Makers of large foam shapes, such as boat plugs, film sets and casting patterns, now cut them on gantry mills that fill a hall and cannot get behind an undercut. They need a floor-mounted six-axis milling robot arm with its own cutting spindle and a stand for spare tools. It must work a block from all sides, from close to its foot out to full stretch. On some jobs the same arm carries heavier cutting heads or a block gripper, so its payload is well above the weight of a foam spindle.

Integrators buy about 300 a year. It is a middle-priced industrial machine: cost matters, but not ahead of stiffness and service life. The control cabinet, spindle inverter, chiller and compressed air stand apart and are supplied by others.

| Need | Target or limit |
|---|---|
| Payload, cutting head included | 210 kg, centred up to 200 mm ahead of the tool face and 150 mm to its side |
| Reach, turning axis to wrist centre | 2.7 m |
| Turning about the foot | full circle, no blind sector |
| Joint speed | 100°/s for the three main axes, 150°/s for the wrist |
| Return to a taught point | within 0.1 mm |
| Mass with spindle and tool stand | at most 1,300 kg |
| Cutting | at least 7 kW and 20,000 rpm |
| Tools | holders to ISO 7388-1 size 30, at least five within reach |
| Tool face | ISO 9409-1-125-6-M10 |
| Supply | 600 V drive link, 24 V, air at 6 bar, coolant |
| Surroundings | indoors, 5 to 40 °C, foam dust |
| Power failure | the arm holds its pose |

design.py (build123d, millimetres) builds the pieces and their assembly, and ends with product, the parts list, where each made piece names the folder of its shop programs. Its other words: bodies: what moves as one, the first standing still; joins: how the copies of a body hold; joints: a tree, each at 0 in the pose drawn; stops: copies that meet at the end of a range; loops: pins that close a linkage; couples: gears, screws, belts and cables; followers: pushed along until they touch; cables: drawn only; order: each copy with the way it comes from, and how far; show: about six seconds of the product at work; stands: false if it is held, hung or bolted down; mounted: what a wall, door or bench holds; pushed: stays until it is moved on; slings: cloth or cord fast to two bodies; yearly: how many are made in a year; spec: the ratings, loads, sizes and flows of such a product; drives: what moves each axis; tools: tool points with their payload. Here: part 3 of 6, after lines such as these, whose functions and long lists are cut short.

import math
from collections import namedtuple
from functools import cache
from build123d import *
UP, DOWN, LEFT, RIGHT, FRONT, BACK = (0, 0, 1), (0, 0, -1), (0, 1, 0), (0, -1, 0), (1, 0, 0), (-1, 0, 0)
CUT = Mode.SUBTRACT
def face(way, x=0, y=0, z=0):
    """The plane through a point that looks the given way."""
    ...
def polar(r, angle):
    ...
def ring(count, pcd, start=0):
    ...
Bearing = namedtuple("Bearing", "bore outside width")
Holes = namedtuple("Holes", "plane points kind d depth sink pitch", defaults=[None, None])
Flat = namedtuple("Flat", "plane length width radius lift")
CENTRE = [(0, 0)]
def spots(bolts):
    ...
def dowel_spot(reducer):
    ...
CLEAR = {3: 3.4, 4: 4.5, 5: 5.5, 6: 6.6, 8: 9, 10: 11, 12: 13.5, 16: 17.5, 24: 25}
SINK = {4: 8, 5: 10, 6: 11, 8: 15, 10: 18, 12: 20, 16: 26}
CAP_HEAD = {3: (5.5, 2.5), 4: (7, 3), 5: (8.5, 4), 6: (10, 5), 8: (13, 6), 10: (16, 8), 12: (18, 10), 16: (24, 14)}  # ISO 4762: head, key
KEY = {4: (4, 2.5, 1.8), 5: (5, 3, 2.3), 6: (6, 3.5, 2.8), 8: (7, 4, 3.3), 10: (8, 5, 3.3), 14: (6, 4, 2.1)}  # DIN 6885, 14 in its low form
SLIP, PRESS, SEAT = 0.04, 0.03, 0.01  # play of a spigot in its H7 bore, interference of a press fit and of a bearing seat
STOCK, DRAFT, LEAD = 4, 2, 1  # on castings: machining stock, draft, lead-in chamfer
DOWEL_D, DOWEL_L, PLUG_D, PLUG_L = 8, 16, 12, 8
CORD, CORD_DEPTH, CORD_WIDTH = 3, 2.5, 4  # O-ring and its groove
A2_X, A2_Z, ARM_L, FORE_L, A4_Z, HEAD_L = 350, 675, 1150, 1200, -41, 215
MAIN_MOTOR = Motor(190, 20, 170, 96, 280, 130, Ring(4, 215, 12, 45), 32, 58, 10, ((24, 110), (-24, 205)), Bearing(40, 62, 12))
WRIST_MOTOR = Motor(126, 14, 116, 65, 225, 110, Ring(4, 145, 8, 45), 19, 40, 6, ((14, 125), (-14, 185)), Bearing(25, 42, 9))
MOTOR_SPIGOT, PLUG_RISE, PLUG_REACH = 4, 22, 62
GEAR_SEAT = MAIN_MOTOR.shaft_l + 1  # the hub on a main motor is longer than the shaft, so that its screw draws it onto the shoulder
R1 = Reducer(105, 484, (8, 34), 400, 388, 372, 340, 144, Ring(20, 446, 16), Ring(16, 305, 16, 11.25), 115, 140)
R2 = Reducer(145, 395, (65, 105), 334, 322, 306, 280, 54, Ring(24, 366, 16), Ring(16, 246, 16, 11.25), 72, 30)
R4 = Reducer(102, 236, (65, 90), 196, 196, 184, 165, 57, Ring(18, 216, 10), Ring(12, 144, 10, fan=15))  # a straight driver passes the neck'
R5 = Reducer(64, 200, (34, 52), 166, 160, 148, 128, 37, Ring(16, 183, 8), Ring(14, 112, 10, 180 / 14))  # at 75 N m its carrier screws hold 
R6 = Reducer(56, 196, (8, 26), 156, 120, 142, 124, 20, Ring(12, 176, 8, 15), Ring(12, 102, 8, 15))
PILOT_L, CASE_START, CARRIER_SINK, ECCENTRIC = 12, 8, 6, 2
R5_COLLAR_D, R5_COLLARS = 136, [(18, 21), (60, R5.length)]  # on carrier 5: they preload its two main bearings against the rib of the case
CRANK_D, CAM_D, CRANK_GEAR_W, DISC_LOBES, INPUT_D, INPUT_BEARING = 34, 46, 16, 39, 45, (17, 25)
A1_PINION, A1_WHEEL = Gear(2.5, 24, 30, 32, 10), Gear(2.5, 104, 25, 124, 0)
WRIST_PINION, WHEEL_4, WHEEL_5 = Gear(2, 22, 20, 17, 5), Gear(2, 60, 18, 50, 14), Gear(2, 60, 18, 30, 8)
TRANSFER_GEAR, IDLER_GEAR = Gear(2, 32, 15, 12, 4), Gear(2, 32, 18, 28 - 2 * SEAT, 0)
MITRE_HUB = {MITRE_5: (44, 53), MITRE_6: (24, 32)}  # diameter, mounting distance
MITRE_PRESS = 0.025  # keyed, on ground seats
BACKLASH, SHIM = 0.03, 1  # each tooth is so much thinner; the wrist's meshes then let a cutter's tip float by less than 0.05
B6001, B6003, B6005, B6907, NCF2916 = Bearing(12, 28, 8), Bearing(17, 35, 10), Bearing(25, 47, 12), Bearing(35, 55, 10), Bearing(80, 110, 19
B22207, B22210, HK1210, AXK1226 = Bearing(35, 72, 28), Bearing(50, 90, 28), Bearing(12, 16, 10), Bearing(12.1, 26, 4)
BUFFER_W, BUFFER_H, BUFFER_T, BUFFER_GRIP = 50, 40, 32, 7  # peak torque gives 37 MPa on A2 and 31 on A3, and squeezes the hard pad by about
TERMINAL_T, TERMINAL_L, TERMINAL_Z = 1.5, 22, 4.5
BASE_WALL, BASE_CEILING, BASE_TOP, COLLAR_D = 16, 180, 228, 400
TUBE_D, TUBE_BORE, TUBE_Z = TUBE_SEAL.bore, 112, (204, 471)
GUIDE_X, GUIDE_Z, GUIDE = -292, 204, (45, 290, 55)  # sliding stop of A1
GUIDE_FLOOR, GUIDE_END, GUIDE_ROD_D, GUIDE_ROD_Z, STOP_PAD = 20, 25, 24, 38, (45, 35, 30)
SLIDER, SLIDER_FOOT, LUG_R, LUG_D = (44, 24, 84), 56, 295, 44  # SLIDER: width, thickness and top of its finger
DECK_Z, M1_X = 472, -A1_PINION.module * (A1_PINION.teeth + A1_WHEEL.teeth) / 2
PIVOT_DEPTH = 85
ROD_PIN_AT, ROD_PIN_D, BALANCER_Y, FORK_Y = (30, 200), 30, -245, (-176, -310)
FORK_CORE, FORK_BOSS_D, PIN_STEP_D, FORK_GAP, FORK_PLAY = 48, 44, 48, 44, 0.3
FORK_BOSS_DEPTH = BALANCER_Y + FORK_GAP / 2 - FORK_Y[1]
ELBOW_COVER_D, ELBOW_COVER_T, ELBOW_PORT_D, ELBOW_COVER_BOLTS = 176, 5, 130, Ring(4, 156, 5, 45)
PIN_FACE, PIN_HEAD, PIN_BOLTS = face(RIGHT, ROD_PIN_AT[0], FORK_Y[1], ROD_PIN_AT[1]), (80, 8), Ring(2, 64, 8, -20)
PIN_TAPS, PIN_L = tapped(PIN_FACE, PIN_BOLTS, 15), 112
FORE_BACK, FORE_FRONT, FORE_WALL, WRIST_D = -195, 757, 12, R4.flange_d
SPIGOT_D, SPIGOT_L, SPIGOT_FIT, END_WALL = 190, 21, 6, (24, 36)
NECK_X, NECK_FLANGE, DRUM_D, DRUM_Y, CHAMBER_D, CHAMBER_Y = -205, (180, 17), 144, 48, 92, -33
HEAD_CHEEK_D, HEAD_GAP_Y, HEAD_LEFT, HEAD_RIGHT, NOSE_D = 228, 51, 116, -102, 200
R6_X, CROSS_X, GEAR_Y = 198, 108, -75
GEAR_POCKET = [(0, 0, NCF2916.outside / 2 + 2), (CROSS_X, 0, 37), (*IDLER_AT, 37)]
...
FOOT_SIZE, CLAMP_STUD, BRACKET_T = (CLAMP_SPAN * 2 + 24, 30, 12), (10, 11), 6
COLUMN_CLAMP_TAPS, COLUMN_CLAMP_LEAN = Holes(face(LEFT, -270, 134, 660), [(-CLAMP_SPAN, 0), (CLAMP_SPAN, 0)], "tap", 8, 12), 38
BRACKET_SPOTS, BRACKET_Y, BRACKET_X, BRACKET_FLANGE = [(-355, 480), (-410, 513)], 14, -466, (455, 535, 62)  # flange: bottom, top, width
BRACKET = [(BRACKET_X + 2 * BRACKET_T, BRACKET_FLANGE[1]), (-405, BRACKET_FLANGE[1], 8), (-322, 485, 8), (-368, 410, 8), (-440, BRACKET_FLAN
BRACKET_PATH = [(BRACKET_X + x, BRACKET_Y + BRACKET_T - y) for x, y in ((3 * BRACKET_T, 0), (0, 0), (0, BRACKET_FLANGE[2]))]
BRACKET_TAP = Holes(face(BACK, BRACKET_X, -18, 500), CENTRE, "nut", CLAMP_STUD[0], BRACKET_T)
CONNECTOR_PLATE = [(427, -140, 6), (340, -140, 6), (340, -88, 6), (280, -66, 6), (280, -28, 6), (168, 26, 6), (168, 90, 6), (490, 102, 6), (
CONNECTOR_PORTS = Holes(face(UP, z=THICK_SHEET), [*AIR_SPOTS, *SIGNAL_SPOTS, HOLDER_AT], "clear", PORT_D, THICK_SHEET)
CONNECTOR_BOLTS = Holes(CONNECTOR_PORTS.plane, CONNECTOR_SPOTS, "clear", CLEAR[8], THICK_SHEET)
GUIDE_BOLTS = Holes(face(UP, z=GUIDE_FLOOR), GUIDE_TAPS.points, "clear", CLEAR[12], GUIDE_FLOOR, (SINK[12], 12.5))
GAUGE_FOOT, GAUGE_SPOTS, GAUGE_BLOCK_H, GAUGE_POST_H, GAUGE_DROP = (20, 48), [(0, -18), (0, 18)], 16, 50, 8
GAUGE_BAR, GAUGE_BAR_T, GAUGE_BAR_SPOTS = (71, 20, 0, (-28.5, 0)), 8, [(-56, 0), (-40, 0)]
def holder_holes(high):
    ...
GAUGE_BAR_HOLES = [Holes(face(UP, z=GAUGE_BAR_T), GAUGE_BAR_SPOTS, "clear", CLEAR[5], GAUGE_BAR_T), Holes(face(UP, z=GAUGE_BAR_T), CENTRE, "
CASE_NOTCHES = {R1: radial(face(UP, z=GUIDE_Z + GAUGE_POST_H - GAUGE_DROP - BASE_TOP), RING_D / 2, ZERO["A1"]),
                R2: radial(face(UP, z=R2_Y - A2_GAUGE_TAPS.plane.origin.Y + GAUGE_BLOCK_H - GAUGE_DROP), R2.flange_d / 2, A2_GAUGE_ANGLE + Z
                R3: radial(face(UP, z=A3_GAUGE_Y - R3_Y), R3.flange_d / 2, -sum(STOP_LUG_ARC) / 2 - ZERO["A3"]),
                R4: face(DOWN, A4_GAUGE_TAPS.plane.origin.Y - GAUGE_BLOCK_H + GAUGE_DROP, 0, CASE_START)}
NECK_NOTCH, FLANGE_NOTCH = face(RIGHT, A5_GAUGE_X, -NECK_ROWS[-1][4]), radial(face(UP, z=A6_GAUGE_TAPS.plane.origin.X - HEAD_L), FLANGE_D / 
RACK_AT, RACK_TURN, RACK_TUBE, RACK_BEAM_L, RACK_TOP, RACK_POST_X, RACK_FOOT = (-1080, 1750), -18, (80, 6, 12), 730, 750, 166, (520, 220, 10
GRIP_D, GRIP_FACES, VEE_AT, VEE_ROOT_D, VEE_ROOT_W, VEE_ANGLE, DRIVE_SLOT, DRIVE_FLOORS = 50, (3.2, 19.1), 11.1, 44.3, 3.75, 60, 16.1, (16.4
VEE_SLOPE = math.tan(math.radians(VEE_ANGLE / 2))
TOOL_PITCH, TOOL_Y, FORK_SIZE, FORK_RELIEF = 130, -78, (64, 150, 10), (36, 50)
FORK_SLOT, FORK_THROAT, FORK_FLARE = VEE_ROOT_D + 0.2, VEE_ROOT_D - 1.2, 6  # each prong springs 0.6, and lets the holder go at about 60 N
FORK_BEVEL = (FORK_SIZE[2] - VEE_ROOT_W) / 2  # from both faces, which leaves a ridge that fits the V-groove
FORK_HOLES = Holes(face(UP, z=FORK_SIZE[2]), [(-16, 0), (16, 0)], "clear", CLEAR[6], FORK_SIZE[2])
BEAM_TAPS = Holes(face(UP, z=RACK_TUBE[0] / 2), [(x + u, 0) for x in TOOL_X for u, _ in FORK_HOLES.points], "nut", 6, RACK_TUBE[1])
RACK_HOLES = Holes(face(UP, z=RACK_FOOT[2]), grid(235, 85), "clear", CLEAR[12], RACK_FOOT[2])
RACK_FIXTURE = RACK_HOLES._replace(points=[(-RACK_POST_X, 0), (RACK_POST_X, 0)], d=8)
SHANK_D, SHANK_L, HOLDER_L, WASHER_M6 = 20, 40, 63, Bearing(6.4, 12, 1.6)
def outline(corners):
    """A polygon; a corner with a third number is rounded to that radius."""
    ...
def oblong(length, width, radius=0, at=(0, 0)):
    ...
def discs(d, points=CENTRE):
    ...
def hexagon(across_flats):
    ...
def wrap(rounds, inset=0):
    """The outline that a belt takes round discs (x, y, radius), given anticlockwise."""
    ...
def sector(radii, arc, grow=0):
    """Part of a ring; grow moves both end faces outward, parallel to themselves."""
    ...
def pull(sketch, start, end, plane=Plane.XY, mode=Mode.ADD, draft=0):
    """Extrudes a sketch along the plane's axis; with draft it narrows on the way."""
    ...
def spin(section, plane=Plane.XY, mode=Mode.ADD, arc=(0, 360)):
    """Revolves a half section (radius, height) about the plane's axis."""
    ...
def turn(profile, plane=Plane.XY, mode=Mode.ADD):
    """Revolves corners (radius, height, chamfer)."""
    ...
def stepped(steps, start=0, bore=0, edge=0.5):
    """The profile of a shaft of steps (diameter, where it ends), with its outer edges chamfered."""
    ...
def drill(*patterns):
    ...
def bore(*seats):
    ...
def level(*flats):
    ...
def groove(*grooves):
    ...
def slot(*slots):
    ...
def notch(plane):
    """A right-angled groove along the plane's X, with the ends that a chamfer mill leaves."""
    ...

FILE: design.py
# ======== Gears, shafts and wrist housings
def teeth(gear, backlash=BACKLASH, depth=1, cone=0):
    """Involute teeth of 20 degrees, the first one on X. Those of a bevel gear lie on its back cone, and are seen from the apex on the plane of the pitch circle."""
    (cos, sin), pressure = polar(1, cone), math.radians(20)
    pitch_r = gear.module * gear.teeth / 2 / cos
    base_r, root_r, tip_r = pitch_r * math.cos(pressure), pitch_r - 1.25 * gear.module * depth, pitch_r + gear.module * depth
    involute = lambda angle: math.tan(angle) - angle
    half = lambda r: math.degrees((math.pi * gear.module / 2 - backlash) / (2 * pitch_r) + involute(pressure) - involute(math.acos(min(base_r / r, 1)))) / cos
    seen = lambda r, angle: polar(r * cos / (1 - (r / pitch_r - 1) * (sin / cos) ** 2), angle)
    radii, step = [root_r + (tip_r - root_r) * k / 5 for k in range(6)], 360 / gear.teeth
    edges = []
    for k in range(gear.teeth):
        rising, falling = ([seen(r, k * step + side * half(r)) for r in radii] for side in (-1, 1))
        edges += [Edge.make_spline(rising), Edge.make_three_point_arc(rising[-1], seen(tip_r, k * step), falling[-1]), Edge.make_spline(falling[::-1]),
                  Edge.make_line(falling[0], seen(root_r, (k + 1) * step - half(root_r)))]
    return Face(Wire(edges))


def keyed_bore(d, key):
    with BuildSketch() as sketch:
        Circle(d / 2)
        if key:
            Rectangle(d / 2 + KEY[key][2], key, align=(Align.MIN, Align.CENTER))
    return sketch.sketch


def key_seat(way):
    return Plane((way.d / 2 - KEY[way.key][1], 0, way.at), UP, FRONT)


def key_outline(way, play=0):
    with BuildSketch() as sketch:
        SlotOverall(way.length - play, way.key - play)
    return sketch.sketch


def keyways(ways, mode=CUT):
    """Cuts the seats of parallel keys; added, it gives a bought shaft its key."""
    for way in ways:
        pull(key_outline(way, 0 if mode == CUT else 0.02), 0, KEY[way.key][0], key_seat(way), mode)


def grooved(profile, d, *grooves):
    """Sinks grooves (start, width, floor diameter) into the part of a profile that has diameter d."""
    for start, width, floor in grooves:
        k = next(k for k in range(len(profile)) if all(abs(2 * p[0] - d) < 0.2 for p in (profile[k - 1], profile[k])) and (profile[k - 1][1] - start) * (profile[k][1] - start) < 0)
        r = profile[k][0]
        sunk = [(r, start), (floor / 2, start), (floor / 2, start + width), (r, start + width)]
        profile = profile[:k] + sunk[::1 if profile[k][1] > start else -1] + profile[k:]
    return profile


def cord_groove(d, middle):
    return middle - CORD_WIDTH / 2, CORD_WIDTH, d - 2 * CORD_DEPTH


def clip_groove(d, end):
    return end - CIRCLIP[d][1] - 0.1, CIRCLIP[d][1] + 0.1, CIRCLIP[d][0]


def gear_wheel(gear, start=0, hub=None):
    with BuildPart() as wheel:
        pull(teeth(gear), start, start + gear.width)
        if hub:
            turn(stepped([hub], edge=0.3))
        pull(keyed_bore(gear.bore, gear.key), -1, 100, mode=CUT)
    return wheel.part


A1_PINION_HUB = (44, GEAR_SEAT)
END_WASHER = stepped([(42, 5)], bore=CLEAR[10])
SHAFT_5_BORES = [(NEEDLE_SEAT, NEEDLE_X[0] + HK1210.width), (SHAFT_5_BORE, NEEDLE_X[1]), (NEEDLE_SEAT, SHAFT_5_X[1])]
PINION_SHAFT, CROSS_SHAFT = stepped(PINION_SHAFT_STEPS, PINION_SHAFT_X, edge=0.3), stepped(CROSS_STEPS, CROSS_STEPS[0][1] - 3, edge=0.3)
SHAFT_END = [(r, z, 1.5 if r and not z else 0) for r, z, _ in stepped(SHAFT_END_STEPS)]
BEARING_SPACER = stepped([CROSS_SPACER[1:]], bore=CROSS_SPACER.bore, edge=0.3)
IDLER_SPAN, IDLER_SPACER = GEAR_Y - HEAD_RIGHT + GASKET_SQUEEZED, Bearing(12.1, 16, IDLER_GEAR.width - 2 * B6001.width)
IDLER_PIN = grooved(stepped([(IDLER_HOLE.d + SEAT, 0), (16, 2), (B6001.bore, IDLER_SPAN - 0.35), (IDLER_SEAT.steps[0][0] - SEAT, IDLER_SPAN + 6.15)], -9), 12, clip_groove(12, 2 + IDLER_GEAR.width + 1.1))
IDLER_RIB = [(IDLER_GEAR.bore / 2, IDLER_GEAR.width - B6001.width), (12, IDLER_GEAR.width - B6001.width), (12, B6001.width), (IDLER_GEAR.bore / 2, B6001.width)]  # both outer rings stop on it
COUPLING = stepped([(COUPLING_D, COUPLING_L)], bore=SHAFT_D, edge=LEAD)[:-1] + [
    (SPLINE.bore / 2, COUPLING_L, 4), (SPLINE.bore / 2, COUPLING_HUB), (SHAFT_D / 2, COUPLING_HUB)]
CARTRIDGE_D = B6001.outside - SEAT
CARTRIDGE_BORE = [(CARTRIDGE_D / 2, -GEAR_Y - B6001.width), (12, -GEAR_Y - B6001.width), (12, CROSS_START + B6001.width), (CARTRIDGE_D / 2, CROSS_START + B6001.width)]
TRUNNION, SLEEVE = (stepped(steps, CROSS_START, CARTRIDGE_D) + CARTRIDGE_BORE for steps in (TRUNNION_STEPS, SLEEVE_STEPS))
WHEEL_SEAT_D, WHEEL_SEAT_Z, M6_RECESS_Z = B6005.outside + SEAT, WHEEL_BEARING_X - 2 - FORE_FRONT, MOTOR_SPIGOT + 1 - SPIGOT_L
MOTOR_CARRIER = [(WRIST_MOTOR.pilot / 2, -SPIGOT_L, LEAD), *stepped([(SPIGOT_D - 2, -SPIGOT_FIT), (SPIGOT_D - SLIP, 0), (WRIST_D, CARRIER_L)], -SPIGOT_L)[1:-1],
                 (WHEEL_SEAT_D / 2, CARRIER_L, LEAD), (WHEEL_SEAT_D / 2, WHEEL_SEAT_Z), (CENTRE_WAY_D / 2, WHEEL_SEAT_Z), (CENTRE_WAY_D / 2, M6_RECESS_Z, LEAD), (WRIST_MOTOR.pilot / 2, M6_RECESS_Z)]
GEAR_HOUSING = [(WHEEL_ROOM_D / 2, 0), (WRIST_D / 2, 0, 0.5), (WRIST_D / 2, HOUSING_L, LEAD), (R4.pilot / 2, HOUSING_L, LEAD), (R4.pilot / 2, HOUSING_L - PILOT_L - 1),
                (30, HOUSING_L - PILOT_L - 1), (30, POCKET_L), (WHEEL_ROOM_D / 2, POCKET_L)]
TOOL_FLANGE = stepped([(FLANGE_SPIGOT[0] - SLIP, -FLANGE_T), (FLANGE_D - SLIP, 0)], -FLANGE_T - FLANGE_SPIGOT[1], edge=LEAD)[:-1] + [
    (FLANGE_BORE[0] / 2, 0, LEAD), (FLANGE_BORE[0] / 2, -FLANGE_BORE[1]), (0, -FLANGE_BORE[1])]
ROUND_COVER, ELBOW_COVER = (grooved(stepped([(spigot - 0.1, 0), (d, thick)], -COVER_SPIGOT, edge=LEAD), spigot, cord_groove(spigot, -COVER_SPIGOT / 2))
                            for spigot, d, thick in ((R5.flange_d + 2, HEAD_CHEEK_D, COVER_T), (ELBOW_PORT_D, ELBOW_COVER_D, ELBOW_COVER_T)))
ROUND_COVER = [(0, COVER_DISH), (R5.flange_d / 2 - 8, COVER_DISH), (R5.flange_d / 2 - 8, -COVER_SPIGOT, 0.5), *ROUND_COVER[1:]]
CABLE_TUBE = stepped([(TUBE_D, TUBE_Z[1])], TUBE_Z[0], TUBE_BORE, LEAD)


def turned(profile, holes=(), keys=()):
    with BuildPart() as piece:
        turn(profile)
        keyways(keys)
        if holes:
            drill(*holes)
    return piece.part


def make_a1_pinion():
    return gear_wheel(A1_PINION, hub=A1_PINION_HUB)


def make_end_washer():
    return turned(END_WASHER)


def make_wrist_pinion():
    return gear_wheel(WRIST_PINION, 1, (PINION_HUB_D, POCKET_L))


def make_a4_wheel():
    return gear_wheel(WHEEL_4)


def make_a5_wheel():
    return gear_wheel(WHEEL_5)


def make_transfer_gear():
    return gear_wheel(TRANSFER_GEAR, GEAR_HUB[1], (GEAR_HUB[0], GEAR_HUB[1] + 1))

def make_idler_gear():
    with BuildPart() as idler:
        pull(teeth(IDLER_GEAR), 0, IDLER_GEAR.width)
        turn([(0, 0), (0, IDLER_GEAR.width), (IDLER_GEAR.bore / 2, IDLER_GEAR.width), *IDLER_RIB, (IDLER_GEAR.bore / 2, 0)], mode=CUT)
    return idler.part


def make_idler_pin():
    return turned(IDLER_PIN)


def make_long_shaft():
    d, wall = SHAFT_TUBE
    return turned(stepped([(d, SHAFT_TUBE_X[1])], SHAFT_TUBE_X[0], d - 2 * wall, edge=0))


def make_shaft_end():
    with BuildPart() as end:
        turn(SHAFT_END)
        pull(discs(COUPLING_D) - teeth(SPLINE, depth=1.05), 0, SPLINE.width, mode=CUT)
    return end.part


def make_shaft_guard():
    d, wall = GUARD
    return turned(stepped([(d, FORE_FRONT - SPIGOT_L + GUARD_SINK)], GUARD_X, d - 2 * wall, edge=0))


def make_pinion_shaft():
    return turned(PINION_SHAFT, keys=PINION_KEYS)


def hollow_shaft_profile(bores):
    """The stepped outside with its two circlip grooves, round bores (diameter, where it ends) with a lead-in at each mouth."""
    outside = stepped(SHAFT_5_STEPS, SHAFT_5_X[0])[1:-1]
    for d, end in ((B6005.bore, WHEEL_BEARING_X), (WHEEL_5.bore, WHEEL_X[WHEEL_5])):
        outside = grooved(outside, d, clip_groove(d, end))
    return outside + [(r, x, 0.5 * (x in SHAFT_5_X)) for r, x, _ in stepped(bores, SHAFT_5_X[0])[-2:0:-1]]


def make_a5_hollow_shaft():
    return turned(hollow_shaft_profile(SHAFT_5_BORES), keys=SHAFT_5_KEYS)


def make_a6_inner_shaft():
    return turned(stepped(SHAFT_6_STEPS, SHAFT_6_X[0], edge=0), keys=SHAFT_6_KEYS)


def make_cross_shaft():
    return turned(CROSS_SHAFT, keys=CROSS_KEYS)


def make_bearing_spacer():
    return turned(BEARING_SPACER)


def spline_bore():
    return discs(SPLINE.bore) + teeth(SPLINE, 0, 1.2)


def hub_keyway(d, key):
    return oblong(d / 2 + KEY[key][2], key, at=((d / 2 + KEY[key][2]) / 2, 0))


def make_coupling():
    """Keyed on a motor or pinion shaft and locked by a set screw; the long shaft slides in its teeth."""
    with BuildPart() as sleeve:
        turn(COUPLING)
        pull(spline_bore(), 0, COUPLING_L, mode=CUT)
        pull(hub_keyway(SHAFT_D, WRIST_MOTOR.key), 0, COUPLING_HUB, mode=CUT)
        drill(COUPLING_LOCK)
    return sleeve.part


def make_coupling_hub(d, key, lock=None):
    """Keyed, flush with the end of its shaft, and either shrunk on or locked by a set screw."""
    with BuildPart() as hub:
        turn(stepped([FLEX_HUB], bore=d))
        pull(teeth(FLEX_TEETH), FLEX_TEETH_AT, FLEX_TEETH_AT + FLEX_TEETH.width)
        pull(keyed_bore(d, key), 0, FLEX_HUB[1], mode=CUT)
        if lock:
            drill(lock)
    return hub.part


def make_coupling_sleeve():
    """Toothed from both ends; the rib in its middle lies between the two hubs."""
    (d, length), (rib_bore, rib) = FLEX_SLEEVE, FLEX_RIB
    with BuildPart() as sleeve:
        turn(stepped([(d, length / 2)], -length / 2, rib_bore, LEAD))
        for side in (1, -1):
            pull(discs(FLEX_TEETH.bore) + teeth(FLEX_TEETH, 0, 1.2), side * rib / 2, side * length / 2, mode=CUT)
    return sleeve.part


def make_trunnion():
    return turned(TRUNNION, [TRUNNION_HOLES])


def make_bearing_sleeve():
    return turned(SLEEVE, [SLEEVE_HOLES])


def make_motor_carrier():
    with BuildPart() as carrier:
        turn(MOTOR_CARRIER)
        bore(*CARRIER_SEATS)
        groove(CARRIER_GROOVE)
        slot(CARRIER_SLOT)
        drill(*CARRIER_HOLES)
    return carrier.part


def make_gear_housing():
    with BuildPart() as housing:
        turn(GEAR_HOUSING)
        pull(discs(PINION_ROOM_D, PINION_SPOTS), 0, POCKET_L, mode=CUT)
        bore(*HOUSING_SEATS)
        drill(*HOUSING_HOLES)
    return housing.part


def make_round_cover():
    return turned(ROUND_COVER, [ROUND_HOLES])


def make_elbow_cover():
    return turned(ELBOW_COVER, [ELBOW_COVER_HOLES])


def make_oval_cover():
    with BuildPart() as cover:
        pull(wrap(OVAL_COVER), 0, COVER_T)
        chamfer(cover.edges().group_by(Axis.Z)[-1], 2 * LEAD)
        bore(IDLER_SEAT)
        drill(OVAL_HOLES, OVAL_OIL)
    return cover.part


def make_oval_gasket():
    with BuildPart() as gasket:
        pull(wrap(OVAL_COVER), 0, GASKET_T)
        pull(wrap(GEAR_POCKET), 0, GASKET_T, mode=CUT)
        pull(discs(OVAL_HOLES.d, OVAL_SPOTS), 0, GASKET_T, mode=CUT)
    return gasket.part


def make_tool_flange():
    with BuildPart() as flange:
        turn(TOOL_FLANGE)
        groove(FLANGE_GROOVE)
        slot(FLANGE_SLOT)
        notch(FLANGE_NOTCH)
        drill(*FLANGE_HOLES)
    return flange.part


def make_cable_tube():
    return turned(CABLE_TUBE)


# ======== Counterbalance
BARREL_L = BARREL_X[1] - BARREL_X[0]
CYLINDER_BARREL = grooved(stepped([(BARREL[1] - SLIP, BARREL_L)], bore=BARREL[0], edge=LEAD), BARREL[1], *[cord_groove(BARREL[1], z) for z in (5, BARREL_L - 5)])
GUIDE_RING_Z, PISTON_SEAL_Z, GLAND_CORD_Z, ROD_SEAL_Z, WIPER_Z = (4, 26), 15, 43, 50, 59
ROD_RELIEF, ROD_NECK = (21, 4), (28, 10)  # the neck centres the piston, and its O-ring shuts the thread off from the oil
PISTON_THREAD_L = PISTON_L - ROD_NECK[1]
PISTON = grooved(stepped([(BARREL[0] - 0.5, PISTON_L)], bore=ROD_THREAD[0], edge=LEAD), BARREL[0] - 0.5, (PISTON_SEAL_Z, PISTON_SEAL.width, PISTON_SEAL.bore),
                 *[(z, GUIDE_RING.width, GUIDE_RING.bore) for z in GUIDE_RING_Z])[:-1] + [(ROD_NECK[0] / 2, PISTON_L, LEAD), (ROD_NECK[0] / 2, PISTON_THREAD_L), (ROD_THREAD[0] / 2, PISTON_THREAD_L)]
GLAND = grooved(grooved(stepped(GLAND_STEPS, GLAND_Z, GLAND_BORE), GLAND_D, cord_groove(GLAND_D, GLAND_CORD_Z)), GLAND_BORE, (ROD_SEAL_Z, ROD_SEAL.width, ROD_SEAL.outside), (WIPER_Z, WIPER.width, WIPER.outside))
PISTON_ROD = grooved(stepped([(ROD_THREAD[0], PISTON_X + PISTON_THREAD_L - ROD_RELIEF[1]), (ROD_RELIEF[0], PISTON_X + PISTON_THREAD_L + 0.5), (ROD_NECK[0] - SLIP, PISTON_X + PISTON_L), (ROD_D - 0.06, ROD_SHOULDER),
                              (ROD_RELIEF[0], ROD_SHOULDER + ROD_RELIEF[1]), (ROD_THREAD[0], ROD_SHOULDER + ROD_STUD)], PISTON_X, edge=LEAD), ROD_NECK[0], cord_groove(ROD_NECK[0], PISTON_X + PISTON_L - CORD_WIDTH))
ROD_PIN = stepped([(ROD_PIN_D - SLIP, FORK_GAP - FORK_BOSS_DEPTH), (PIN_STEP_D - SLIP, 0), PIN_HEAD], -PIN_L, edge=LEAD)
EYE_SPACER = stepped([(SPACER_PILOT[0], 0), SPACER[1:]], -SPACER_PILOT[1], SPACER.bore)
PIVOT_PIN = stepped(PIVOT_STEPS, 1 - PIVOT_DEPTH, edge=LEAD)
PIVOT_CAP = stepped([(PIVOT_COLLAR_D, CAP_L - CAP_T), (CAP_D, CAP_L)], edge=LEAD)


def lug_outline(r, end, half, stock):
    """A round head that tapers to a square end; stock: what the mill takes off that end."""
    side = math.copysign(1, end)
    return wrap([(0, 0, r), *[(end - 6 * side, s * (half - 3), 3) for s in (-side, side)]]) + oblong(10 + stock, 2 * half + 1, at=(end + side * (stock / 2 - 5), 0))


def eye_outline(stock=0):
    return lug_outline(EYE_R, EYE_FACE.origin.X, EYE_HALF, stock)


def rod_eye_outline(stock=0):
    return lug_outline(ROD_EYE_R, ROD_SHOULDER, ROD_EYE_T / 2, stock)


def make_cylinder_eye():
    with BuildPart() as eye:
        pull(eye_outline(), -EYE_T / 2, EYE_T / 2, face(RIGHT))
        bore(*EYE_SEATS)
        drill(TIE_TAPS, EYE_VENT)
    return eye.part


def make_cylinder_barrel():
    return turned(CYLINDER_BARREL)


def make_cylinder_head():
    with BuildPart() as head:
        pull(wrap(MANIFOLD), 0, MANIFOLD_T)
        bore(MANIFOLD_SEAT)
        drill(*MANIFOLD_HOLES)
    return head.part


def make_rod_gland():
    return turned(GLAND)


def make_piston():
    return turned(PISTON)


def make_piston_rod():
    return turned(PISTON_ROD)


def make_rod_eye():
    with BuildPart() as eye:
        pull(rod_eye_outline(), -ROD_EYE_T / 2, ROD_EYE_T / 2, face(RIGHT))
        bore(ROD_EYE_SEAT)
        drill(ROD_EYE_TAP)
    return eye.part


def make_rod_pin():
    return turned(ROD_PIN, [ROD_PIN_HOLES])


def make_eye_spacer():
    return turned(EYE_SPACER)


def make_pivot_pin():
    return turned(PIVOT_PIN, PIVOT_PIN_TAPS)


def make_pivot_cap():
    return turned(PIVOT_CAP, [CAP_HOLES])


# ======== Sliding stop of A1
GUIDE_ROD_HOLES = [Holes(face(way, 0, way[1] * GUIDE[1] / 2, GUIDE_ROD_Z), CENTRE, "ream", GUIDE_ROD_D, GUIDE_END + 1) for way in (LEFT, RIGHT)]
GUIDE_LOCK = Holes(face(UP, 0, (GUIDE[1] - GUIDE_END) / 2, GUIDE[2]), CENTRE, "nut", 6, 6)
SLIDER_HOLE = Holes(face(LEFT, 0, SLIDER_FOOT / 2, GUIDE_ROD_Z), CENTRE, "clear", GUIDE_ROD_D + 0.25, SLIDER_FOOT)
SLIDER_STEPS = [Flat(face(UP, 0, side * (SLIDER[1] / 2 + 20), GUIDE[2]), SLIDER[0] + 28, 40, 12, SLIDER[2] - GUIDE[2]) for side in (-1, 1)]
SLIDER_Z, GUIDE_ROD = GUIDE_FLOOR + 0.4, stepped([(GUIDE_ROD_D - SLIP, GUIDE[1] / 2)], -GUIDE[1] / 2, edge=LEAD)


def guide_outline():
    end, inner = GUIDE[1] / 2, GUIDE[1] / 2 - GUIDE_END
    return outline([(-end, 0), (end, 0), (end, GUIDE[2]), (inner, GUIDE[2]), (inner, GUIDE_FLOOR), (-inner, GUIDE_FLOOR), (-inner, GUIDE[2]), (-end, GUIDE[2])])


def make_stop_guide():
    with BuildPart() as guide:
        pull(guide_outline(), -GUIDE[0] / 2, GUIDE[0] / 2, face(FRONT))
        drill(GUIDE_BOLTS, *GUIDE_ROD_HOLES)
        drill(GUIDE_LOCK)
    return guide.part


def make_guide_rod():
    return turned(GUIDE_ROD)


def make_stop_slider():
    """A long foot, which takes the tipping moment, and the finger that the column's lug meets."""
    with BuildPart() as slider:
        pull(oblong(SLIDER[0], SLIDER_FOOT), SLIDER_Z, SLIDER[2])
        level(*SLIDER_STEPS)
        drill(SLIDER_HOLE)
    return slider.part


# ======== Sheet metal, board and plates
def folded(path, thick):
    """The section of a sheet whose outside follows the path, bending left with an inner radius of one thickness."""
    path = [Vector(*p) for p in path]
    normals = [(b - a).normalized().rotate(Axis.Z, 90) for a, b in zip(path, path[1:])]
    inner = [p + (m + n) * (thick / (1 + m.dot(n))) for p, m, n in zip(path, [normals[0], *normals], [*normals, normals[-1]])]
    side = lambda points, radius: [(p.X, p.Y, radius)[:3 if 0 < k < len(path) - 1 else 2] for k, p in enumerate(points)]
    return outline(side(path, 2 * thick) + side(inner, thick)[::-1])


def make_box_body():
    with BuildPart() as body:
        pull(folded(BOX_PATH, SHEET), -BOX_W / 2, BOX_W / 2, face(RIGHT))
        pull(oblong(*BOX_WINDOW, (0, BOX_WINDOW_Z)), 0, -SHEET, BOX_FRONT, CUT)
        drill(FLOOR_HOLES, STANDOFF_HOLES, ENTRY_TAPS, *POST_HOLES[:2])
    return body.part


def make_plug_panel():
    with BuildPart() as panel:
        pull(folded([PANEL_TIP, (BOX_X[2], PANEL_KNEE), PANEL_FOOT], THICK_SHEET), -BOX_W / 2, BOX_W / 2, face(RIGHT))
        for spot in SOCKET_AT:
            pull(oblong(*SOCKET_CUT, 3, spot), 0, -THICK_SHEET, PANEL, CUT)
        drill(SOCKET_TAPS, DATA_PORT, EARTH_TAP, *POST_HOLES[2:])
    return panel.part


def side_outline():
    return outline([(*p, 6) for p in (*BOX_PATH, (BOX_X[2], PANEL_KNEE))])


def make_box_side():
    with BuildPart() as side:
        pull(side_outline(), 0, SHEET)
        drill(SIDE_HOLES, *BLANKS)
    return side.part


def make_box_gasket():
    with BuildSketch() as window:
        add(side_outline())
        offset(amount=-30)
        fillet(window.vertices(), 6)
    with BuildPart() as gasket:
        pull(side_outline() - window.sketch - discs(SIDE_HOLES.d, SIDE_HOLES.points), 0, GASKET_T)
    return gasket.part


def gauge_holder(high):
    with BuildPart() as holder:
        pull(oblong(*GAUGE_FOOT), 0, high)
        drill(*holder_holes(high))
    return holder.part


def make_gauge_post():
    return gauge_holder(GAUGE_POST_H)


def make_gauge_block():
    return gauge_holder(GAUGE_BLOCK_H)


def make_gauge_bar():
    with BuildPart() as bar:
        pull(oblong(*GAUGE_BAR), 0, GAUGE_BAR_T)
        drill(*GAUGE_BAR_HOLES)
    return bar.part


def make_box_post():
    with BuildPart() as post:
        Box(BOX_W, POST, POST)
        drill(*POST_TAPS)
    return post.part


def make_resolver_board():
    with BuildPart() as board:
        pull(oblong(*BOARD_SIZE[:2]), 0, BOARD_SIZE[2])
        pull(discs(3.2, BOARD_SPOTS), 0, BOARD_SIZE[2], mode=CUT)
    return board.part


FOOT_TAP = Holes(face(UP, z=FOOT_SIZE[2]), CENTRE, "nut", CLAMP_STUD[0], FOOT_SIZE[2])
FOOT_HOLES = Holes(FOOT_TAP.plane, COLUMN_CLAMP_TAPS.points, "clear", CLEAR[8], FOOT_SIZE[2])


def make_clamp_foot():
    with BuildPart() as foot:
        pull(oblong(*FOOT_SIZE[:2], 8), 0, FOOT_SIZE[2])
        drill(FOOT_HOLES, FOOT_TAP)
    return foot.part


def make_hose_bracket():
    with BuildPart() as bracket:
        pull(outline(BRACKET), -BRACKET_Y, -BRACKET_Y - BRACKET_T, face(RIGHT))
        pull(folded(BRACKET_PATH, BRACKET_T), *BRACKET_FLANGE[:2])
        pull(discs(CLEAR[8], BRACKET_SPOTS), -BRACKET_Y, -BRACKET_Y - BRACKET_T, face(RIGHT), CUT)
        drill(BRACKET_TAP)
    return bracket.part


def make_media_bracket():
    with BuildPart() as bracket:
        pull(folded(MEDIA_PATH, THICK_SHEET), *MEDIA_Z)
        drill(MEDIA_PORTS, MEDIA_HOLES)
    return bracket.part


def make_connector_plate():
    with BuildPart() as plate:
        pull(outline(CONNECTOR_PLATE), 0, THICK_SHEET)
        drill(CONNECTOR_BOLTS, CONNECTOR_PORTS)
    return plate.part


def plate_outline():
    return oblong(PLATE_W, PLATE_Y[1] - PLATE_Y[0], 4, (0, sum(PLATE_Y) / 2))


def make_adapter_plate():
    with BuildPart() as plate:
        pull(plate_outline(), *ADAPTER_Z)
        bore(ADAPTER_SEAT)
        slot(ADAPTER_SLOT)
        drill(*ADAPTER_HOLES)
    return plate.part


def make_spindle_plate():
    with BuildPart() as plate:
        pull(plate_outline(), 0, SPINDLE_PLATE_T)
        slot(*PLATE_SLOTS)
        drill(*PLATE_HOLES)
    return plate.part


# ======== Tool rack
RACK_POST_L = RACK_TOP - RACK_TUBE[0] - RACK_FOOT[2]
POST_VENT = Holes(face(LEFT, 0, RACK_TUBE[0] / 2, 30), CENTRE, "clear", 6, RACK_TUBE[1])


def box_section():
    side, wall, radius = RACK_TUBE
    with BuildSketch() as section:
        RectangleRounded(side, side, radius)
        RectangleRounded(side - 2 * wall, side - 2 * wall, radius - wall, mode=CUT)
    return section.sketch


def make_rack_foot():
    with BuildPart() as foot:
        pull(oblong(*RACK_FOOT[:2], 12), 0, RACK_FOOT[2])
        drill(RACK_HOLES, RACK_FIXTURE)
    return foot.part


def make_rack_post():
    with BuildPart() as post:
        pull(box_section(), 0, RACK_POST_L)
        drill(POST_VENT)
    return post.part


def make_rack_beam():
    with BuildPart() as beam:
        pull(box_section(), -RACK_BEAM_L / 2, RACK_BEAM_L / 2, face(FRONT))
        drill(BEAM_TAPS)
    return beam.part


def fork_mouth():
    """The way into a fork, which narrows as far as the throat and then runs on into the seat."""
    throat_y = TOOL_Y - math.sqrt(FORK_SLOT ** 2 - FORK_THROAT ** 2) / 2
    side = [(FORK_THROAT / 2 + (throat_y - y) * math.tan(math.radians(FORK_FLARE)), y) for y in (RACK_TUBE[0] / 2 - FORK_SIZE[1] - 12, TOOL_Y)]
    return side + [(-x, y) for x, y in side[::-1]]

def fork_outline():
    """Two springy prongs that snap round the tool holder."""
    half, back = FORK_SIZE[0] / 2, RACK_TUBE[0] / 2
    tip, relief = back - FORK_SIZE[1], FORK_RELIEF[0] / 2
    side = [(half, back, 4), (half, tip, 2), (relief, tip), (relief, TOOL_Y + FORK_RELIEF[1], relief - 0.5)]
    return outline(side + [(-x, *rest) for x, *rest in side[::-1]]) - discs(FORK_SLOT, [(0, TOOL_Y)]) - outline(fork_mouth())


def make_tool_fork():
    with BuildPart() as fork:
        pull(fork_outline(), 0, FORK_SIZE[2])
        for ridge, surface in ((FORK_BEVEL, 0), (FORK_SIZE[2] - FORK_BEVEL, FORK_SIZE[2])):
            turn([(0, ridge), (FORK_SLOT / 2, ridge), (FORK_SLOT / 2 + FORK_BEVEL / VEE_SLOPE, surface), (0, surface)], face(UP, y=TOOL_Y), CUT)
            pull(outline(fork_mouth()), ridge, surface, mode=CUT, draft=VEE_ANGLE / 2 - 90)
        drill(FORK_HOLES)
    return fork.part


# ======== Bought motors: Z runs from the flange face to the resolver
def octagon(side, corner):
    """A square whose corners are cut at that distance from its middle."""
    with BuildSketch() as sketch:
        Rectangle(side, side)
        Rectangle(2 * corner, 2 * corner, rotation=45, mode=Mode.INTERSECT)
        fillet(sketch.vertices(), side / 25)
    return sketch.sketch


def motor_stations(motor):
    """Start and end of the stator, of the rear bearing wall, of the brake and of the resolver."""
    return [round(motor.length * share) for share in (0.15, 0.58, 0.66, 0.71, 0.82, 0.86, 0.93)]


def motor_bearings(motor):
    return motor.plate - motor.bearing.width, motor_stations(motor)[2]


def make_motor_housing(motor):
    _, _, wall, brake, _, _, lid = motor_stations(motor)
    room, journal = motor.body / 2 - 10, motor.bearing.bore / 2 + 2
    with BuildPart() as housing:
        pull(octagon(motor.flange, motor.bolts.pcd / 2 + motor.bolts.m + 1), 0, motor.plate)
        for start, end, less in ((motor.plate, wall - 2, 0), (wall - 2, wall, 4), (wall, lid - 10, 0), (lid - 10, motor.length - 5, 14)):
            pull(octagon(motor.body - less, motor.corner - less), start, end)
        chamfer(housing.edges().group_by(Axis.Z)[-1], 3)
        turn(stepped([(motor.body * 0.3, motor.length)], lid, edge=2))
        pull(discs(motor.pilot - SLIP), -MOTOR_SPIGOT, 0)
        for angle in (90, 180, 270):  # flutes along three sides
            for across in (-motor.body / 7, 0, motor.body / 7):
                pull(Rot(Z=angle) * oblong(5, 6, at=(motor.body / 2, across)), motor.plate + 12, wall - 14, mode=CUT)
        turn([(0, -MOTOR_SPIGOT), (journal, -MOTOR_SPIGOT), (journal, motor.plate), (room, motor.plate), (room, wall), (journal, wall), (journal, brake), (room - 6, brake), (room - 6, lid), (0, lid)], mode=CUT)
        pull(discs(INPUT_D + 3), -MOTOR_SPIGOT, 1, mode=CUT)
        for z in motor_bearings(motor):
            pull(discs(motor.bearing.outside), z, z + motor.bearing.width, mode=CUT)
        pull(discs(CLEAR[motor.bolts.m], spots(motor.bolts)), 0, motor.plate, mode=CUT)
    return housing.part


def make_motor_stator(motor):
    start, end, *_ = motor_stations(motor)
    return turned(stepped([(motor.body - 34, start), (motor.body - 20, end), (motor.body - 34, end + 14)], start - 14, motor.body / 2 + 2, 2))


def make_motor_rotor(motor):
    start, end, wall, _, brake_end, _, lid = motor_stations(motor)
    journal = motor.bearing.bore
    with BuildPart() as rotor:
        turn(stepped([(motor.shaft, 0), (journal, motor.plate), (journal + 6, start), (motor.body / 2, end), (journal + 6, wall), (journal, brake_end), (16, lid - 2)], -motor.shaft_l))
        keyways([Keyway(motor.shaft, motor.key, -motor.shaft_l / 2, motor.shaft_l - 8)], Mode.ADD)
        if motor is MAIN_MOTOR:
            pull(discs(10), -motor.shaft_l, 24 - motor.shaft_l, mode=CUT)
    return rotor.part


def make_motor_brake(motor):
    _, _, _, start, end, _, _ = motor_stations(motor)
    return turned(stepped([(motor.body - 40, end - 8), (motor.body - 52, end)], start, motor.shaft + 9))


def make_motor_resolver(motor):
    *_, start, end = motor_stations(motor)
    return turned(stepped([(52, end)], start, 17))


def make_motor_plug(d):
    """A swivelling angled socket with its keyed plug and union nut."""
    barrel = face(FRONT, z=PLUG_RISE)
    with BuildPart() as plug:
        pull(oblong(d, d, 3), 0, 3)
        pull(discs(d - 6), 0, PLUG_RISE)
        turn(stepped([(d - 3, 20), (d, 38), (d - 4, PLUG_REACH - 8), (d - 7, PLUG_REACH)], -d / 2, edge=0.8), barrel)
    return plug.part


# ======== Bought reducers
def reducer_stations(reducer):
    """Width of a main bearing, and where the room for the discs starts and ends."""
    width = round(reducer.length * 0.14)
    return width, 20 + width, reducer.length - width - 4


def bearing_stations(reducer):
    """Where the rings of the preloaded pair start."""
    width, start, end = reducer_stations(reducer)
    if reducer is R5:
        return [R5_COLLARS[0][1], R5_COLLARS[1][0] - width]
    return [start - 2 - width, start - 1.5 if reducer is R6 else end + 2]


def cord_station(reducer):
    return reducer.flange[0] - 6 if reducer is R5 else reducer.flange[1] + 6


def make_reducer_case(reducer):
    (front, back), pilot, width, (near, far) = reducer.flange, reducer.pilot - SLIP, reducer_stations(reducer)[0], bearing_stations(reducer)
    steps = [(pilot, front)] * (front > CASE_START) + [(reducer.flange_d, back), (pilot, back + PILOT_L)] + [(reducer.tail, reducer.length)] * (reducer.length > back + PILOT_L)
    with BuildPart() as case:
        turn(grooved(stepped(steps, CASE_START, min(reducer.race, reducer.tail) - 12, LEAD), pilot, cord_groove(reducer.pilot, cord_station(reducer))))
        pull(discs(reducer.race), 0, (far if reducer is R6 else near) + width, mode=CUT)
        if reducer is not R6:
            pull(discs(reducer.race), far, reducer.length, mode=CUT)
        if reducer in CASE_NOTCHES:
            notch(CASE_NOTCHES[reducer])
        pull(discs(CLEAR[reducer.case_bolts.m], spots(reducer.case_bolts)), front, back, mode=CUT)
    return case.part


def crank_spots(reducer):
    return ring(3, 2 * reducer.crank_r)


def pillars(reducer, play=0):
    return discs(reducer.carrier / 6 + play, ring(3, (reducer.carrier + reducer.bore) / 2, 60))


def carrier_thread(reducer):
    return 1.75 * reducer.carrier_bolts.m + 2


def input_bearing(reducer, carrier=Plane.XY):
    """The bearing that locates the input in the carrier"""
    pull(discs(reducer.bore + 9), INPUT_BEARING[0] + 0.1, INPUT_BEARING[1] - 0.1, carrier)


def make_reducer_carrier(reducer):
    (width, start, end), bolts = reducer_stations(reducer), reducer.carrier_bolts
    with BuildPart() as carrier:
        turn(stepped([(reducer.carrier - SLIP, {R4: reducer.length, R5: reducer.length, R6: start + width - 2}.get(reducer, start))], edge=LEAD))
        if reducer.crank_r:
            pull(pillars(reducer), start, end)
            pull(discs(reducer.carrier - SLIP), end, reducer.length)
            pull(discs(CRANK_D, crank_spots(reducer)), 14, reducer.length, mode=CUT)
        elif reducer is R5:
            for collar in R5_COLLARS:
                pull(discs(R5_COLLAR_D), *collar)
        elif reducer is R6:
            pull(discs(min(reducer.race, reducer.tail) - 16), start - 1, reducer.length)
        pull(discs(reducer.bore), 0, reducer.length, mode=CUT)
        pull(discs(reducer.bore + 10), *INPUT_BEARING, mode=CUT)
        if reducer is R5:  # bolted through, and recessed for the mitre gear's hub
            pull(discs(CLEAR[bolts.m], spots(bolts)), 0, reducer.length, mode=CUT)
            pull(discs(60), 0, 13, mode=CUT)
        else:
            pull(discs(bolts.m, spots(bolts)), 0, carrier_thread(reducer), mode=CUT)
        if reducer is R6:
            pull(discs(FLANGE_SPIGOT[0]), 0, FLANGE_SPIGOT[1] + 1, mode=CUT)
        if reducer is R4:  # a lip that holds the rear bearing of the hollow shaft
            turn(stepped([(reducer.bore + 2, 4)], bore=50, edge=0))
        pull(discs(DOWEL_D, [dowel_spot(reducer)]), 0, DOWEL_L / 2, mode=CUT)
    return carrier.part


def make_main_bearing(reducer):
    return make_ring(Bearing(reducer.carrier + SLIP, reducer.race, reducer_stations(reducer)[0]))


def make_main_seal(reducer):
    return make_lip_seal(Bearing(reducer.carrier, reducer.race, 8))


def make_cycloid_disc(reducer):
    _, start, end = reducer_stations(reducer)
    thick, rim = (end - start) / 2 - 1, reducer.race / 2 - 7 - 2 * ECCENTRIC
    wave = [polar(rim + ECCENTRIC * math.sin(k * math.pi / 2), 90 * k / DISC_LOBES) for k in range(4 * DISC_LOBES + 1)]
    with BuildPart() as disc:
        pull(Face(Wire([Edge.make_three_point_arc(*wave[k:k + 3]) for k in range(0, 4 * DISC_LOBES, 2)])), 0, thick)
        for holes in (discs(CAM_D, crank_spots(reducer)), pillars(reducer, 4 * ECCENTRIC), discs(reducer.bore + 4 * ECCENTRIC)):
            pull(holes, 0, thick, mode=CUT)
    return disc.part


def make_crank(reducer):
    _, start, end = reducer_stations(reducer)
    with BuildPart() as crank:
        turn(stepped([(CRANK_D, reducer.length + 2), (2 * reducer.crank_r - reducer.sun - 1, reducer.length + 2 + CRANK_GEAR_W)], 14))
        for side, z in ((1, start + 0.5), (-1, (start + end) / 2 + 0.5)):
            pull(discs(CAM_D, [(side * ECCENTRIC, 0)]), z, z + (end - start) / 2 - 1)
    return crank.part


def make_centre_gear():
    wheel = DECK_Z - GEAR_SEAT + 3 - BASE_TOP
    with BuildPart() as gear:
        turn(stepped([(R1.bore - 0.1, R1.length), (R1.sun, wheel + 1)], 4))
        input_bearing(R1)
        pull(teeth(A1_WHEEL), wheel, wheel + A1_WHEEL.width)
        pull(discs(A1_WHEEL.bore), 0, wheel + A1_WHEEL.width, mode=CUT)
    return gear.part


def make_input_gear(sleeve, length):
    """The input gear of reducer 2 or 3, from the motor's face: a keyed sleeve, and a pinion with a well for the axial screw."""
    with BuildPart() as gear:
        turn(stepped([(R2.sun, -sleeve), (INPUT_D, 0)], -length, CLEAR[10]))
        pull(keyed_bore(MAIN_MOTOR.shaft, MAIN_MOTOR.key), 0, -GEAR_SEAT, mode=CUT)
        pull(discs(SINK[10]), -length, -GEAR_SEAT - 5, mode=CUT)
    return gear.part


def make_input_sleeve():
    start = WHEEL_X[WHEEL_4]
    with BuildPart() as sleeve:
        steps = [(WHEEL_4.bore + PRESS, start + WHEEL_4.width), (R4.bore - 0.1, FORE_L + NECK_X - 5)]
        turn(grooved(stepped(steps, start - 5), WHEEL_4.bore, clip_groove(WHEEL_4.bore, start)))
        input_bearing(R4, face(DOWN, z=FORE_L + NECK_X))
        pull(discs(37), start - 5, FORE_L, mode=CUT)
        keyways([Keyway(WHEEL_4.bore, WHEEL_4.key, start + WHEEL_4.width / 2, 16)], Mode.ADD)
    return sleeve.part


def make_input_shaft(reducer, mitre, start, end, carrier):
    with BuildPart() as shaft:
        turn(stepped([(mitre.bore + MITRE_PRESS, MITRE_HUB[mitre][1] + SHIM), (reducer.bore - 0.1, end)], start))
        input_bearing(reducer, carrier)
        keyways([INPUT_KEYS[mitre]])
    return shaft.part


def make_mitre_gear(gear):
    """Straight bevel teeth that run toward the origin."""
    heel, (hub_d, hub_end), rise = gear.module * gear.teeth / 2, MITRE_HUB[gear], gear.module
    toe, section = heel - gear.width / math.sqrt(2), teeth(gear, cone=45)
    front = math.ceil(toe + rise)
    with BuildPart() as mitre:
        loft([Pos(Z=z) * section.scale(z / heel) for z in (toe - rise, heel + rise)], ruled=True)
        turn([(0, front), (toe - rise, front), (toe + rise, toe - rise), (heel + rise, heel - rise), (heel - 0.95 * rise, heel + 0.95 * rise), (0, heel + 0.95 * rise)], mode=Mode.INTERSECT)
        pull(discs(hub_d), heel, hub_end)
        pull(keyed_bore(gear.bore, gear.key), 0, hub_end, mode=CUT)
    return mitre.part


# ======== Bought spindle and tools: Z runs up the spindle, its back faces +Y
def make_spindle_body():
    (width, height, depth, middle), (_, stator_d, *stator_z) = SPINDLE_BOX, SPINDLE_STATOR
    with BuildPart() as body:
        for start, end, less in ((SPINDLE_Z[0], -42, 0), (-42, -40, 3), (-40, SPINDLE_Z[1], 0)):
            pull(octagon(SPINDLE_W - less, 86 - less), start, end)
        turn(stepped(SPINDLE_NOSE, SPINDLE_TIP + 2, edge=1.5))
        pull(oblong(width, height, 6, (0, middle)), SPINDLE_W / 2, SPINDLE_W / 2 + depth, face(RIGHT))  # terminal box
        pull(discs(22, [(0, -SPINDLE_W / 2 - depth / 2)]), middle, middle + height / 2 + 30)
        pull(discs(20, SPINDLE_PORTS), SPINDLE_Z[1], SPINDLE_Z[1] + 14)
        pull(discs(SPINDLE_SHAFT_D + 0.1), SPINDLE_TIP, 30, mode=CUT)
        pull(discs(stator_d), stator_z[0] - 10, stator_z[1] + 10, mode=CUT)
        pull(discs(8, SPINDLE_BOLTS.points), 0, -16, face(LEFT, y=SPINDLE_W / 2), CUT)
        pull(discs(DOWEL_D, [(x, -y) for x, y in SPINDLE_PINS.points]), 0, -DOWEL_L / 2, face(LEFT, y=SPINDLE_W / 2), CUT)
    return body.part


def make_spindle_stator():
    inner, outer, start, end = SPINDLE_STATOR
    return turned(stepped([(outer, end)], start, inner, 2))


def make_spindle_shaft():
    inner, _, start, end = SPINDLE_STATOR
    small = TAPER_D - TAPER_L * 7 / 24
    with BuildPart() as shaft:
        turn(stepped([(SPINDLE_SHAFT_D, start), (inner - 1, end), (SPINDLE_SHAFT_D, 29.8)], SPINDLE_TIP))
        turn([(0, 0), (TAPER_D / 2, 0), (small / 2, TAPER_L), (small / 2, TAPER_L + 30), (0, TAPER_L + 30)], face(UP, z=SPINDLE_TIP), CUT)
    return shaft.part


def make_tool_holder():
    """Collet chuck to ISO 7388-1 size 30 with its pull stud; Z = 0 is its gauge line."""
    rim, root, top, (upper, lower) = GRIP_D / 2, VEE_ROOT_D / 2, TAPER_L, GRIP_FACES
    mouth = VEE_ROOT_W / 2 + (rim - root) * VEE_SLOPE
    nut = [(0, SHANK_L - HOLDER_L), (SHANK_D / 2, SHANK_L - HOLDER_L), (SHANK_D / 2, -HOLDER_L), (19, -HOLDER_L, 3), (19, 24 - HOLDER_L), (16, 24 - HOLDER_L), (16, -lower)]
    flange = [(rim, -lower, 0.5), (rim, -VEE_AT - mouth), (root, -VEE_AT - VEE_ROOT_W / 2), (root, VEE_ROOT_W / 2 - VEE_AT), (rim, mouth - VEE_AT), (rim, -upper, 0.5)]
    taper = [(TAPER_D / 2, -upper), (TAPER_D / 2, 0), ((TAPER_D - TAPER_L * 7 / 24) / 2, top)]
    pull_stud = [(4.5, top), (4.5, top + 17), (6.5, top + 19), (6.5, top + 24, 2), (0, top + 24)]
    with BuildPart() as holder:
        turn(nut + flange + taper + pull_stud)
        for floor in DRIVE_FLOORS:
            pull(oblong(DRIVE_SLOT, rim, at=(0, floor + math.copysign(rim / 2, floor))), -lower, -upper, mode=CUT)
    return holder.part


def make_cutter(d, length, ball):
    """A long two-flute foam cutter."""
    with BuildPart() as cutter:
        spin(outline([(0, -length), (d / 2, -length, d / 2 - 0.5 if ball else 0.5), (d / 2, -14), (SHANK_D / 2 - 1, -2), (SHANK_D / 2, 0), (SHANK_D / 2, SHANK_L), (0, SHANK_L)]))
        for angle in (0, 180):
            pull(Rot(Z=angle) * outline([(d / 6, 0), (d, -d / 6), (0, d)]), -length, -24, mode=CUT)
    return cutter.part


# ======== Other bought parts
@cache
def make_screw(m, length):
    head, key = CAP_HEAD[m]
    with BuildPart() as screw:
        turn([(0, -length), (m / 2, -length, min(0.12 * m, 0.6)), (m / 2, 0), (head / 2, 0), (head / 2, m, m / 10), (0, m)])
        pull(hexagon(key), 0.45 * m, m, mode=CUT)
    return screw.part


def make_anchor(d, grip):
    """A floor stud with washer and nut."""
    with BuildPart() as anchor:
        turn(stepped([(d, 0), (2 * d - 4, d / 6), (d, 1.25 * d)], -grip))
        pull(hexagon(1.5 * d), 1, d)
    return anchor.part


def make_nut(m, across_flats, height):
    with BuildPart() as nut:
        pull(hexagon(across_flats), 0, height)
        Hole(m / 2)
    return nut.part


def make_nylon_nut(m, across_flats, height):
    with BuildPart() as nut:
        pull(hexagon(across_flats), 0, height)
        turn(stepped([(across_flats - 1.1, 1.2 * m)], edge=1.2))
        Hole(m / 2)
    return nut.part


def make_shaft_nut():
    with BuildPart() as nut:
        turn(stepped([SHAFT_NUT[1:]], bore=SHAFT_NUT.bore, edge=0))
        pull(discs(3, ring(4, SHAFT_NUT.outside)), 0, SHAFT_NUT.width, mode=CUT)
    return nut.part


def make_terminal():
    """A crimped ring terminal; its wire leaves along X."""
    with BuildPart() as terminal:
        pull(wrap([(0, 0, 6), (11, 0, 3)]), 0, TERMINAL_T)
        pull(discs(8, [(0, TERMINAL_Z)]), 9, TERMINAL_L, face(FRONT))
        Hole(CLEAR[6] / 2)
    return terminal.part


def make_socket_plug(d, length):
    with BuildPart() as plug:
        turn(stepped([(d, 0)], -length))
        pull(hexagon(d / 2), -0.4 * length, 0, mode=CUT)
    return plug.part


def make_pin(d, length):
    return turned(stepped([(d, length)], edge=d / 10))


def make_tie_rod():
    return turned(stepped([(TIE_TAPS.d, 0)], -TIE_L, edge=0.6))


def make_ring(size, edge=0.3):
    return turned(stepped([size[1:]], bore=size[0], edge=edge))


def make_inner_ring(size):
    return make_ring(size._replace(outside=size.bore + 0.32 * (size.outside - size.bore)))


def make_outer_ring(size):
    """The outer ring with the rolling elements and their shields, which stand back from its faces."""
    inner, race = ((size.bore + share * (size.outside - size.bore)) / 2 + 0.05 for share in (0.32, 0.68))
    side = [(inner, 0.2), (race, 0.2), (race, 0), (size.outside / 2, 0, 0.3)]
    return turned(side + [(r, size.width - z, *edge) for r, z, *edge in side[::-1]])


def with_balls(race, size, mode):
    """A ring of a bearing that floats in its seat: the row of balls runs in a groove of the inner ring, and keeps the outer one in place."""
    with BuildPart() as piece:
        add(race)
        with Locations((0, 0, size.width / 2)):
            Torus((size.bore + size.outside) / 4, size.width / 4 + 0.1 * (mode == CUT), mode=mode)
    return piece.part


def make_wheel_bearing_inner():
    return with_balls(make_inner_ring(B6005), B6005, CUT)


def make_wheel_bearing_outer():
    return with_balls(make_outer_ring(B6005), B6005, Mode.ADD)


def make_lip_seal(size):
    inner, outer, width = size.bore / 2, size.outside / 2, size.width
    return turned([(inner + 1, 0), (outer, 0), (outer, width), (outer - 1.5, width), (outer - 1.5, 2), (inner + 2.5, 2), (inner + 2, width - 1), (inner, width - 1), (inner, width - 2.5)])


def make_o_ring(bore):
    with BuildPart() as cord:
        Torus((bore + CORD) / 2, CORD / 2)
    return cord.part


def make_circlip(d):
    groove, thick = CIRCLIP[d]
    with BuildPart() as clip:
        pull(sector((groove / 2, groove / 2 + 1.5 + d / 15), (10, 350)), 0, thick)
    return clip.part


def make_key(way):
    with BuildPart() as key:
        pull(key_outline(way, 0.02), 0, KEY[way.key][0])
    return key.part


def make_buffer():
    with BuildPart() as buffer:
        pull(oblong(BUFFER_W, BUFFER_H, 4), 0, BUFFER_T)
        with Locations((0, 0, BUFFER_T)):
            CounterBoreHole(CLEAR[8] / 2, SINK[8] / 2, BUFFER_T - BUFFER_GRIP)
    return buffer.part


def make_fitting(thread, across_flats, steps, reach=8):
    """A part that is screwed in by a hexagon: plug, valve, pressure gauge or round socket."""
    with BuildPart() as fitting:
        pull(discs(thread), -reach, 0)
        pull(hexagon(across_flats), 0, 6)
        turn(stepped(steps, 5))
    return fitting.part


def make_air_coupling():
    """A bulkhead coupling: its front latches a plug, which opens its valve, and the collet in its back grips a hose or a stem. Valve and collet are"""
    with BuildPart() as coupling:
        add(make_fitting(PLUG_D, 19, [(16, AIR_PORT_H)], AIR_PORT_L))
        turn(stepped([(HOSE_D, HOSE_GRIP - AIR_PORT_L), (HOSE_BORE, AIR_PORT_H - HOSE_GRIP), (HOSE_D, AIR_PORT_H)], -AIR_PORT_L, edge=0), mode=CUT)
        pull(discs(HOSE_D + 1) - discs(LATCH_D), *LATCH_DEPTH, face(DOWN, z=AIR_PORT_H))
    return coupling.part


def make_angled_fitting():
    """A stem that swivels in a coupling, and a push-in outlet along X."""
    outlet = face(FRONT, z=FITTING_RISE)
    with BuildPart() as fitting:
        turn(stepped([(HOSE_D, 0), (FITTING_D - 1, FITTING_RISE)], -HOSE_GRIP))
        pull(discs(HOSE_D + 1) - discs(LATCH_D - 0.1), LATCH_DEPTH[0] - 0.1, LATCH_DEPTH[1] + 0.1, face(DOWN), CUT)
        pull(oblong(FITTING_D, FITTING_D, 2), -FITTING_D / 2, FITTING_D / 2, outlet)
        turn(stepped([(FITTING_D - 0.5, FITTING_REACH)]), outlet)
        pull(discs(HOSE_BORE), -HOSE_GRIP, FITTING_RISE + HOSE_D / 2, mode=CUT)
        turn(stepped([(HOSE_BORE - 0.5, FITTING_REACH - HOSE_GRIP), (HOSE_D, FITTING_REACH)], edge=0), outlet, CUT)
    return fitting.part
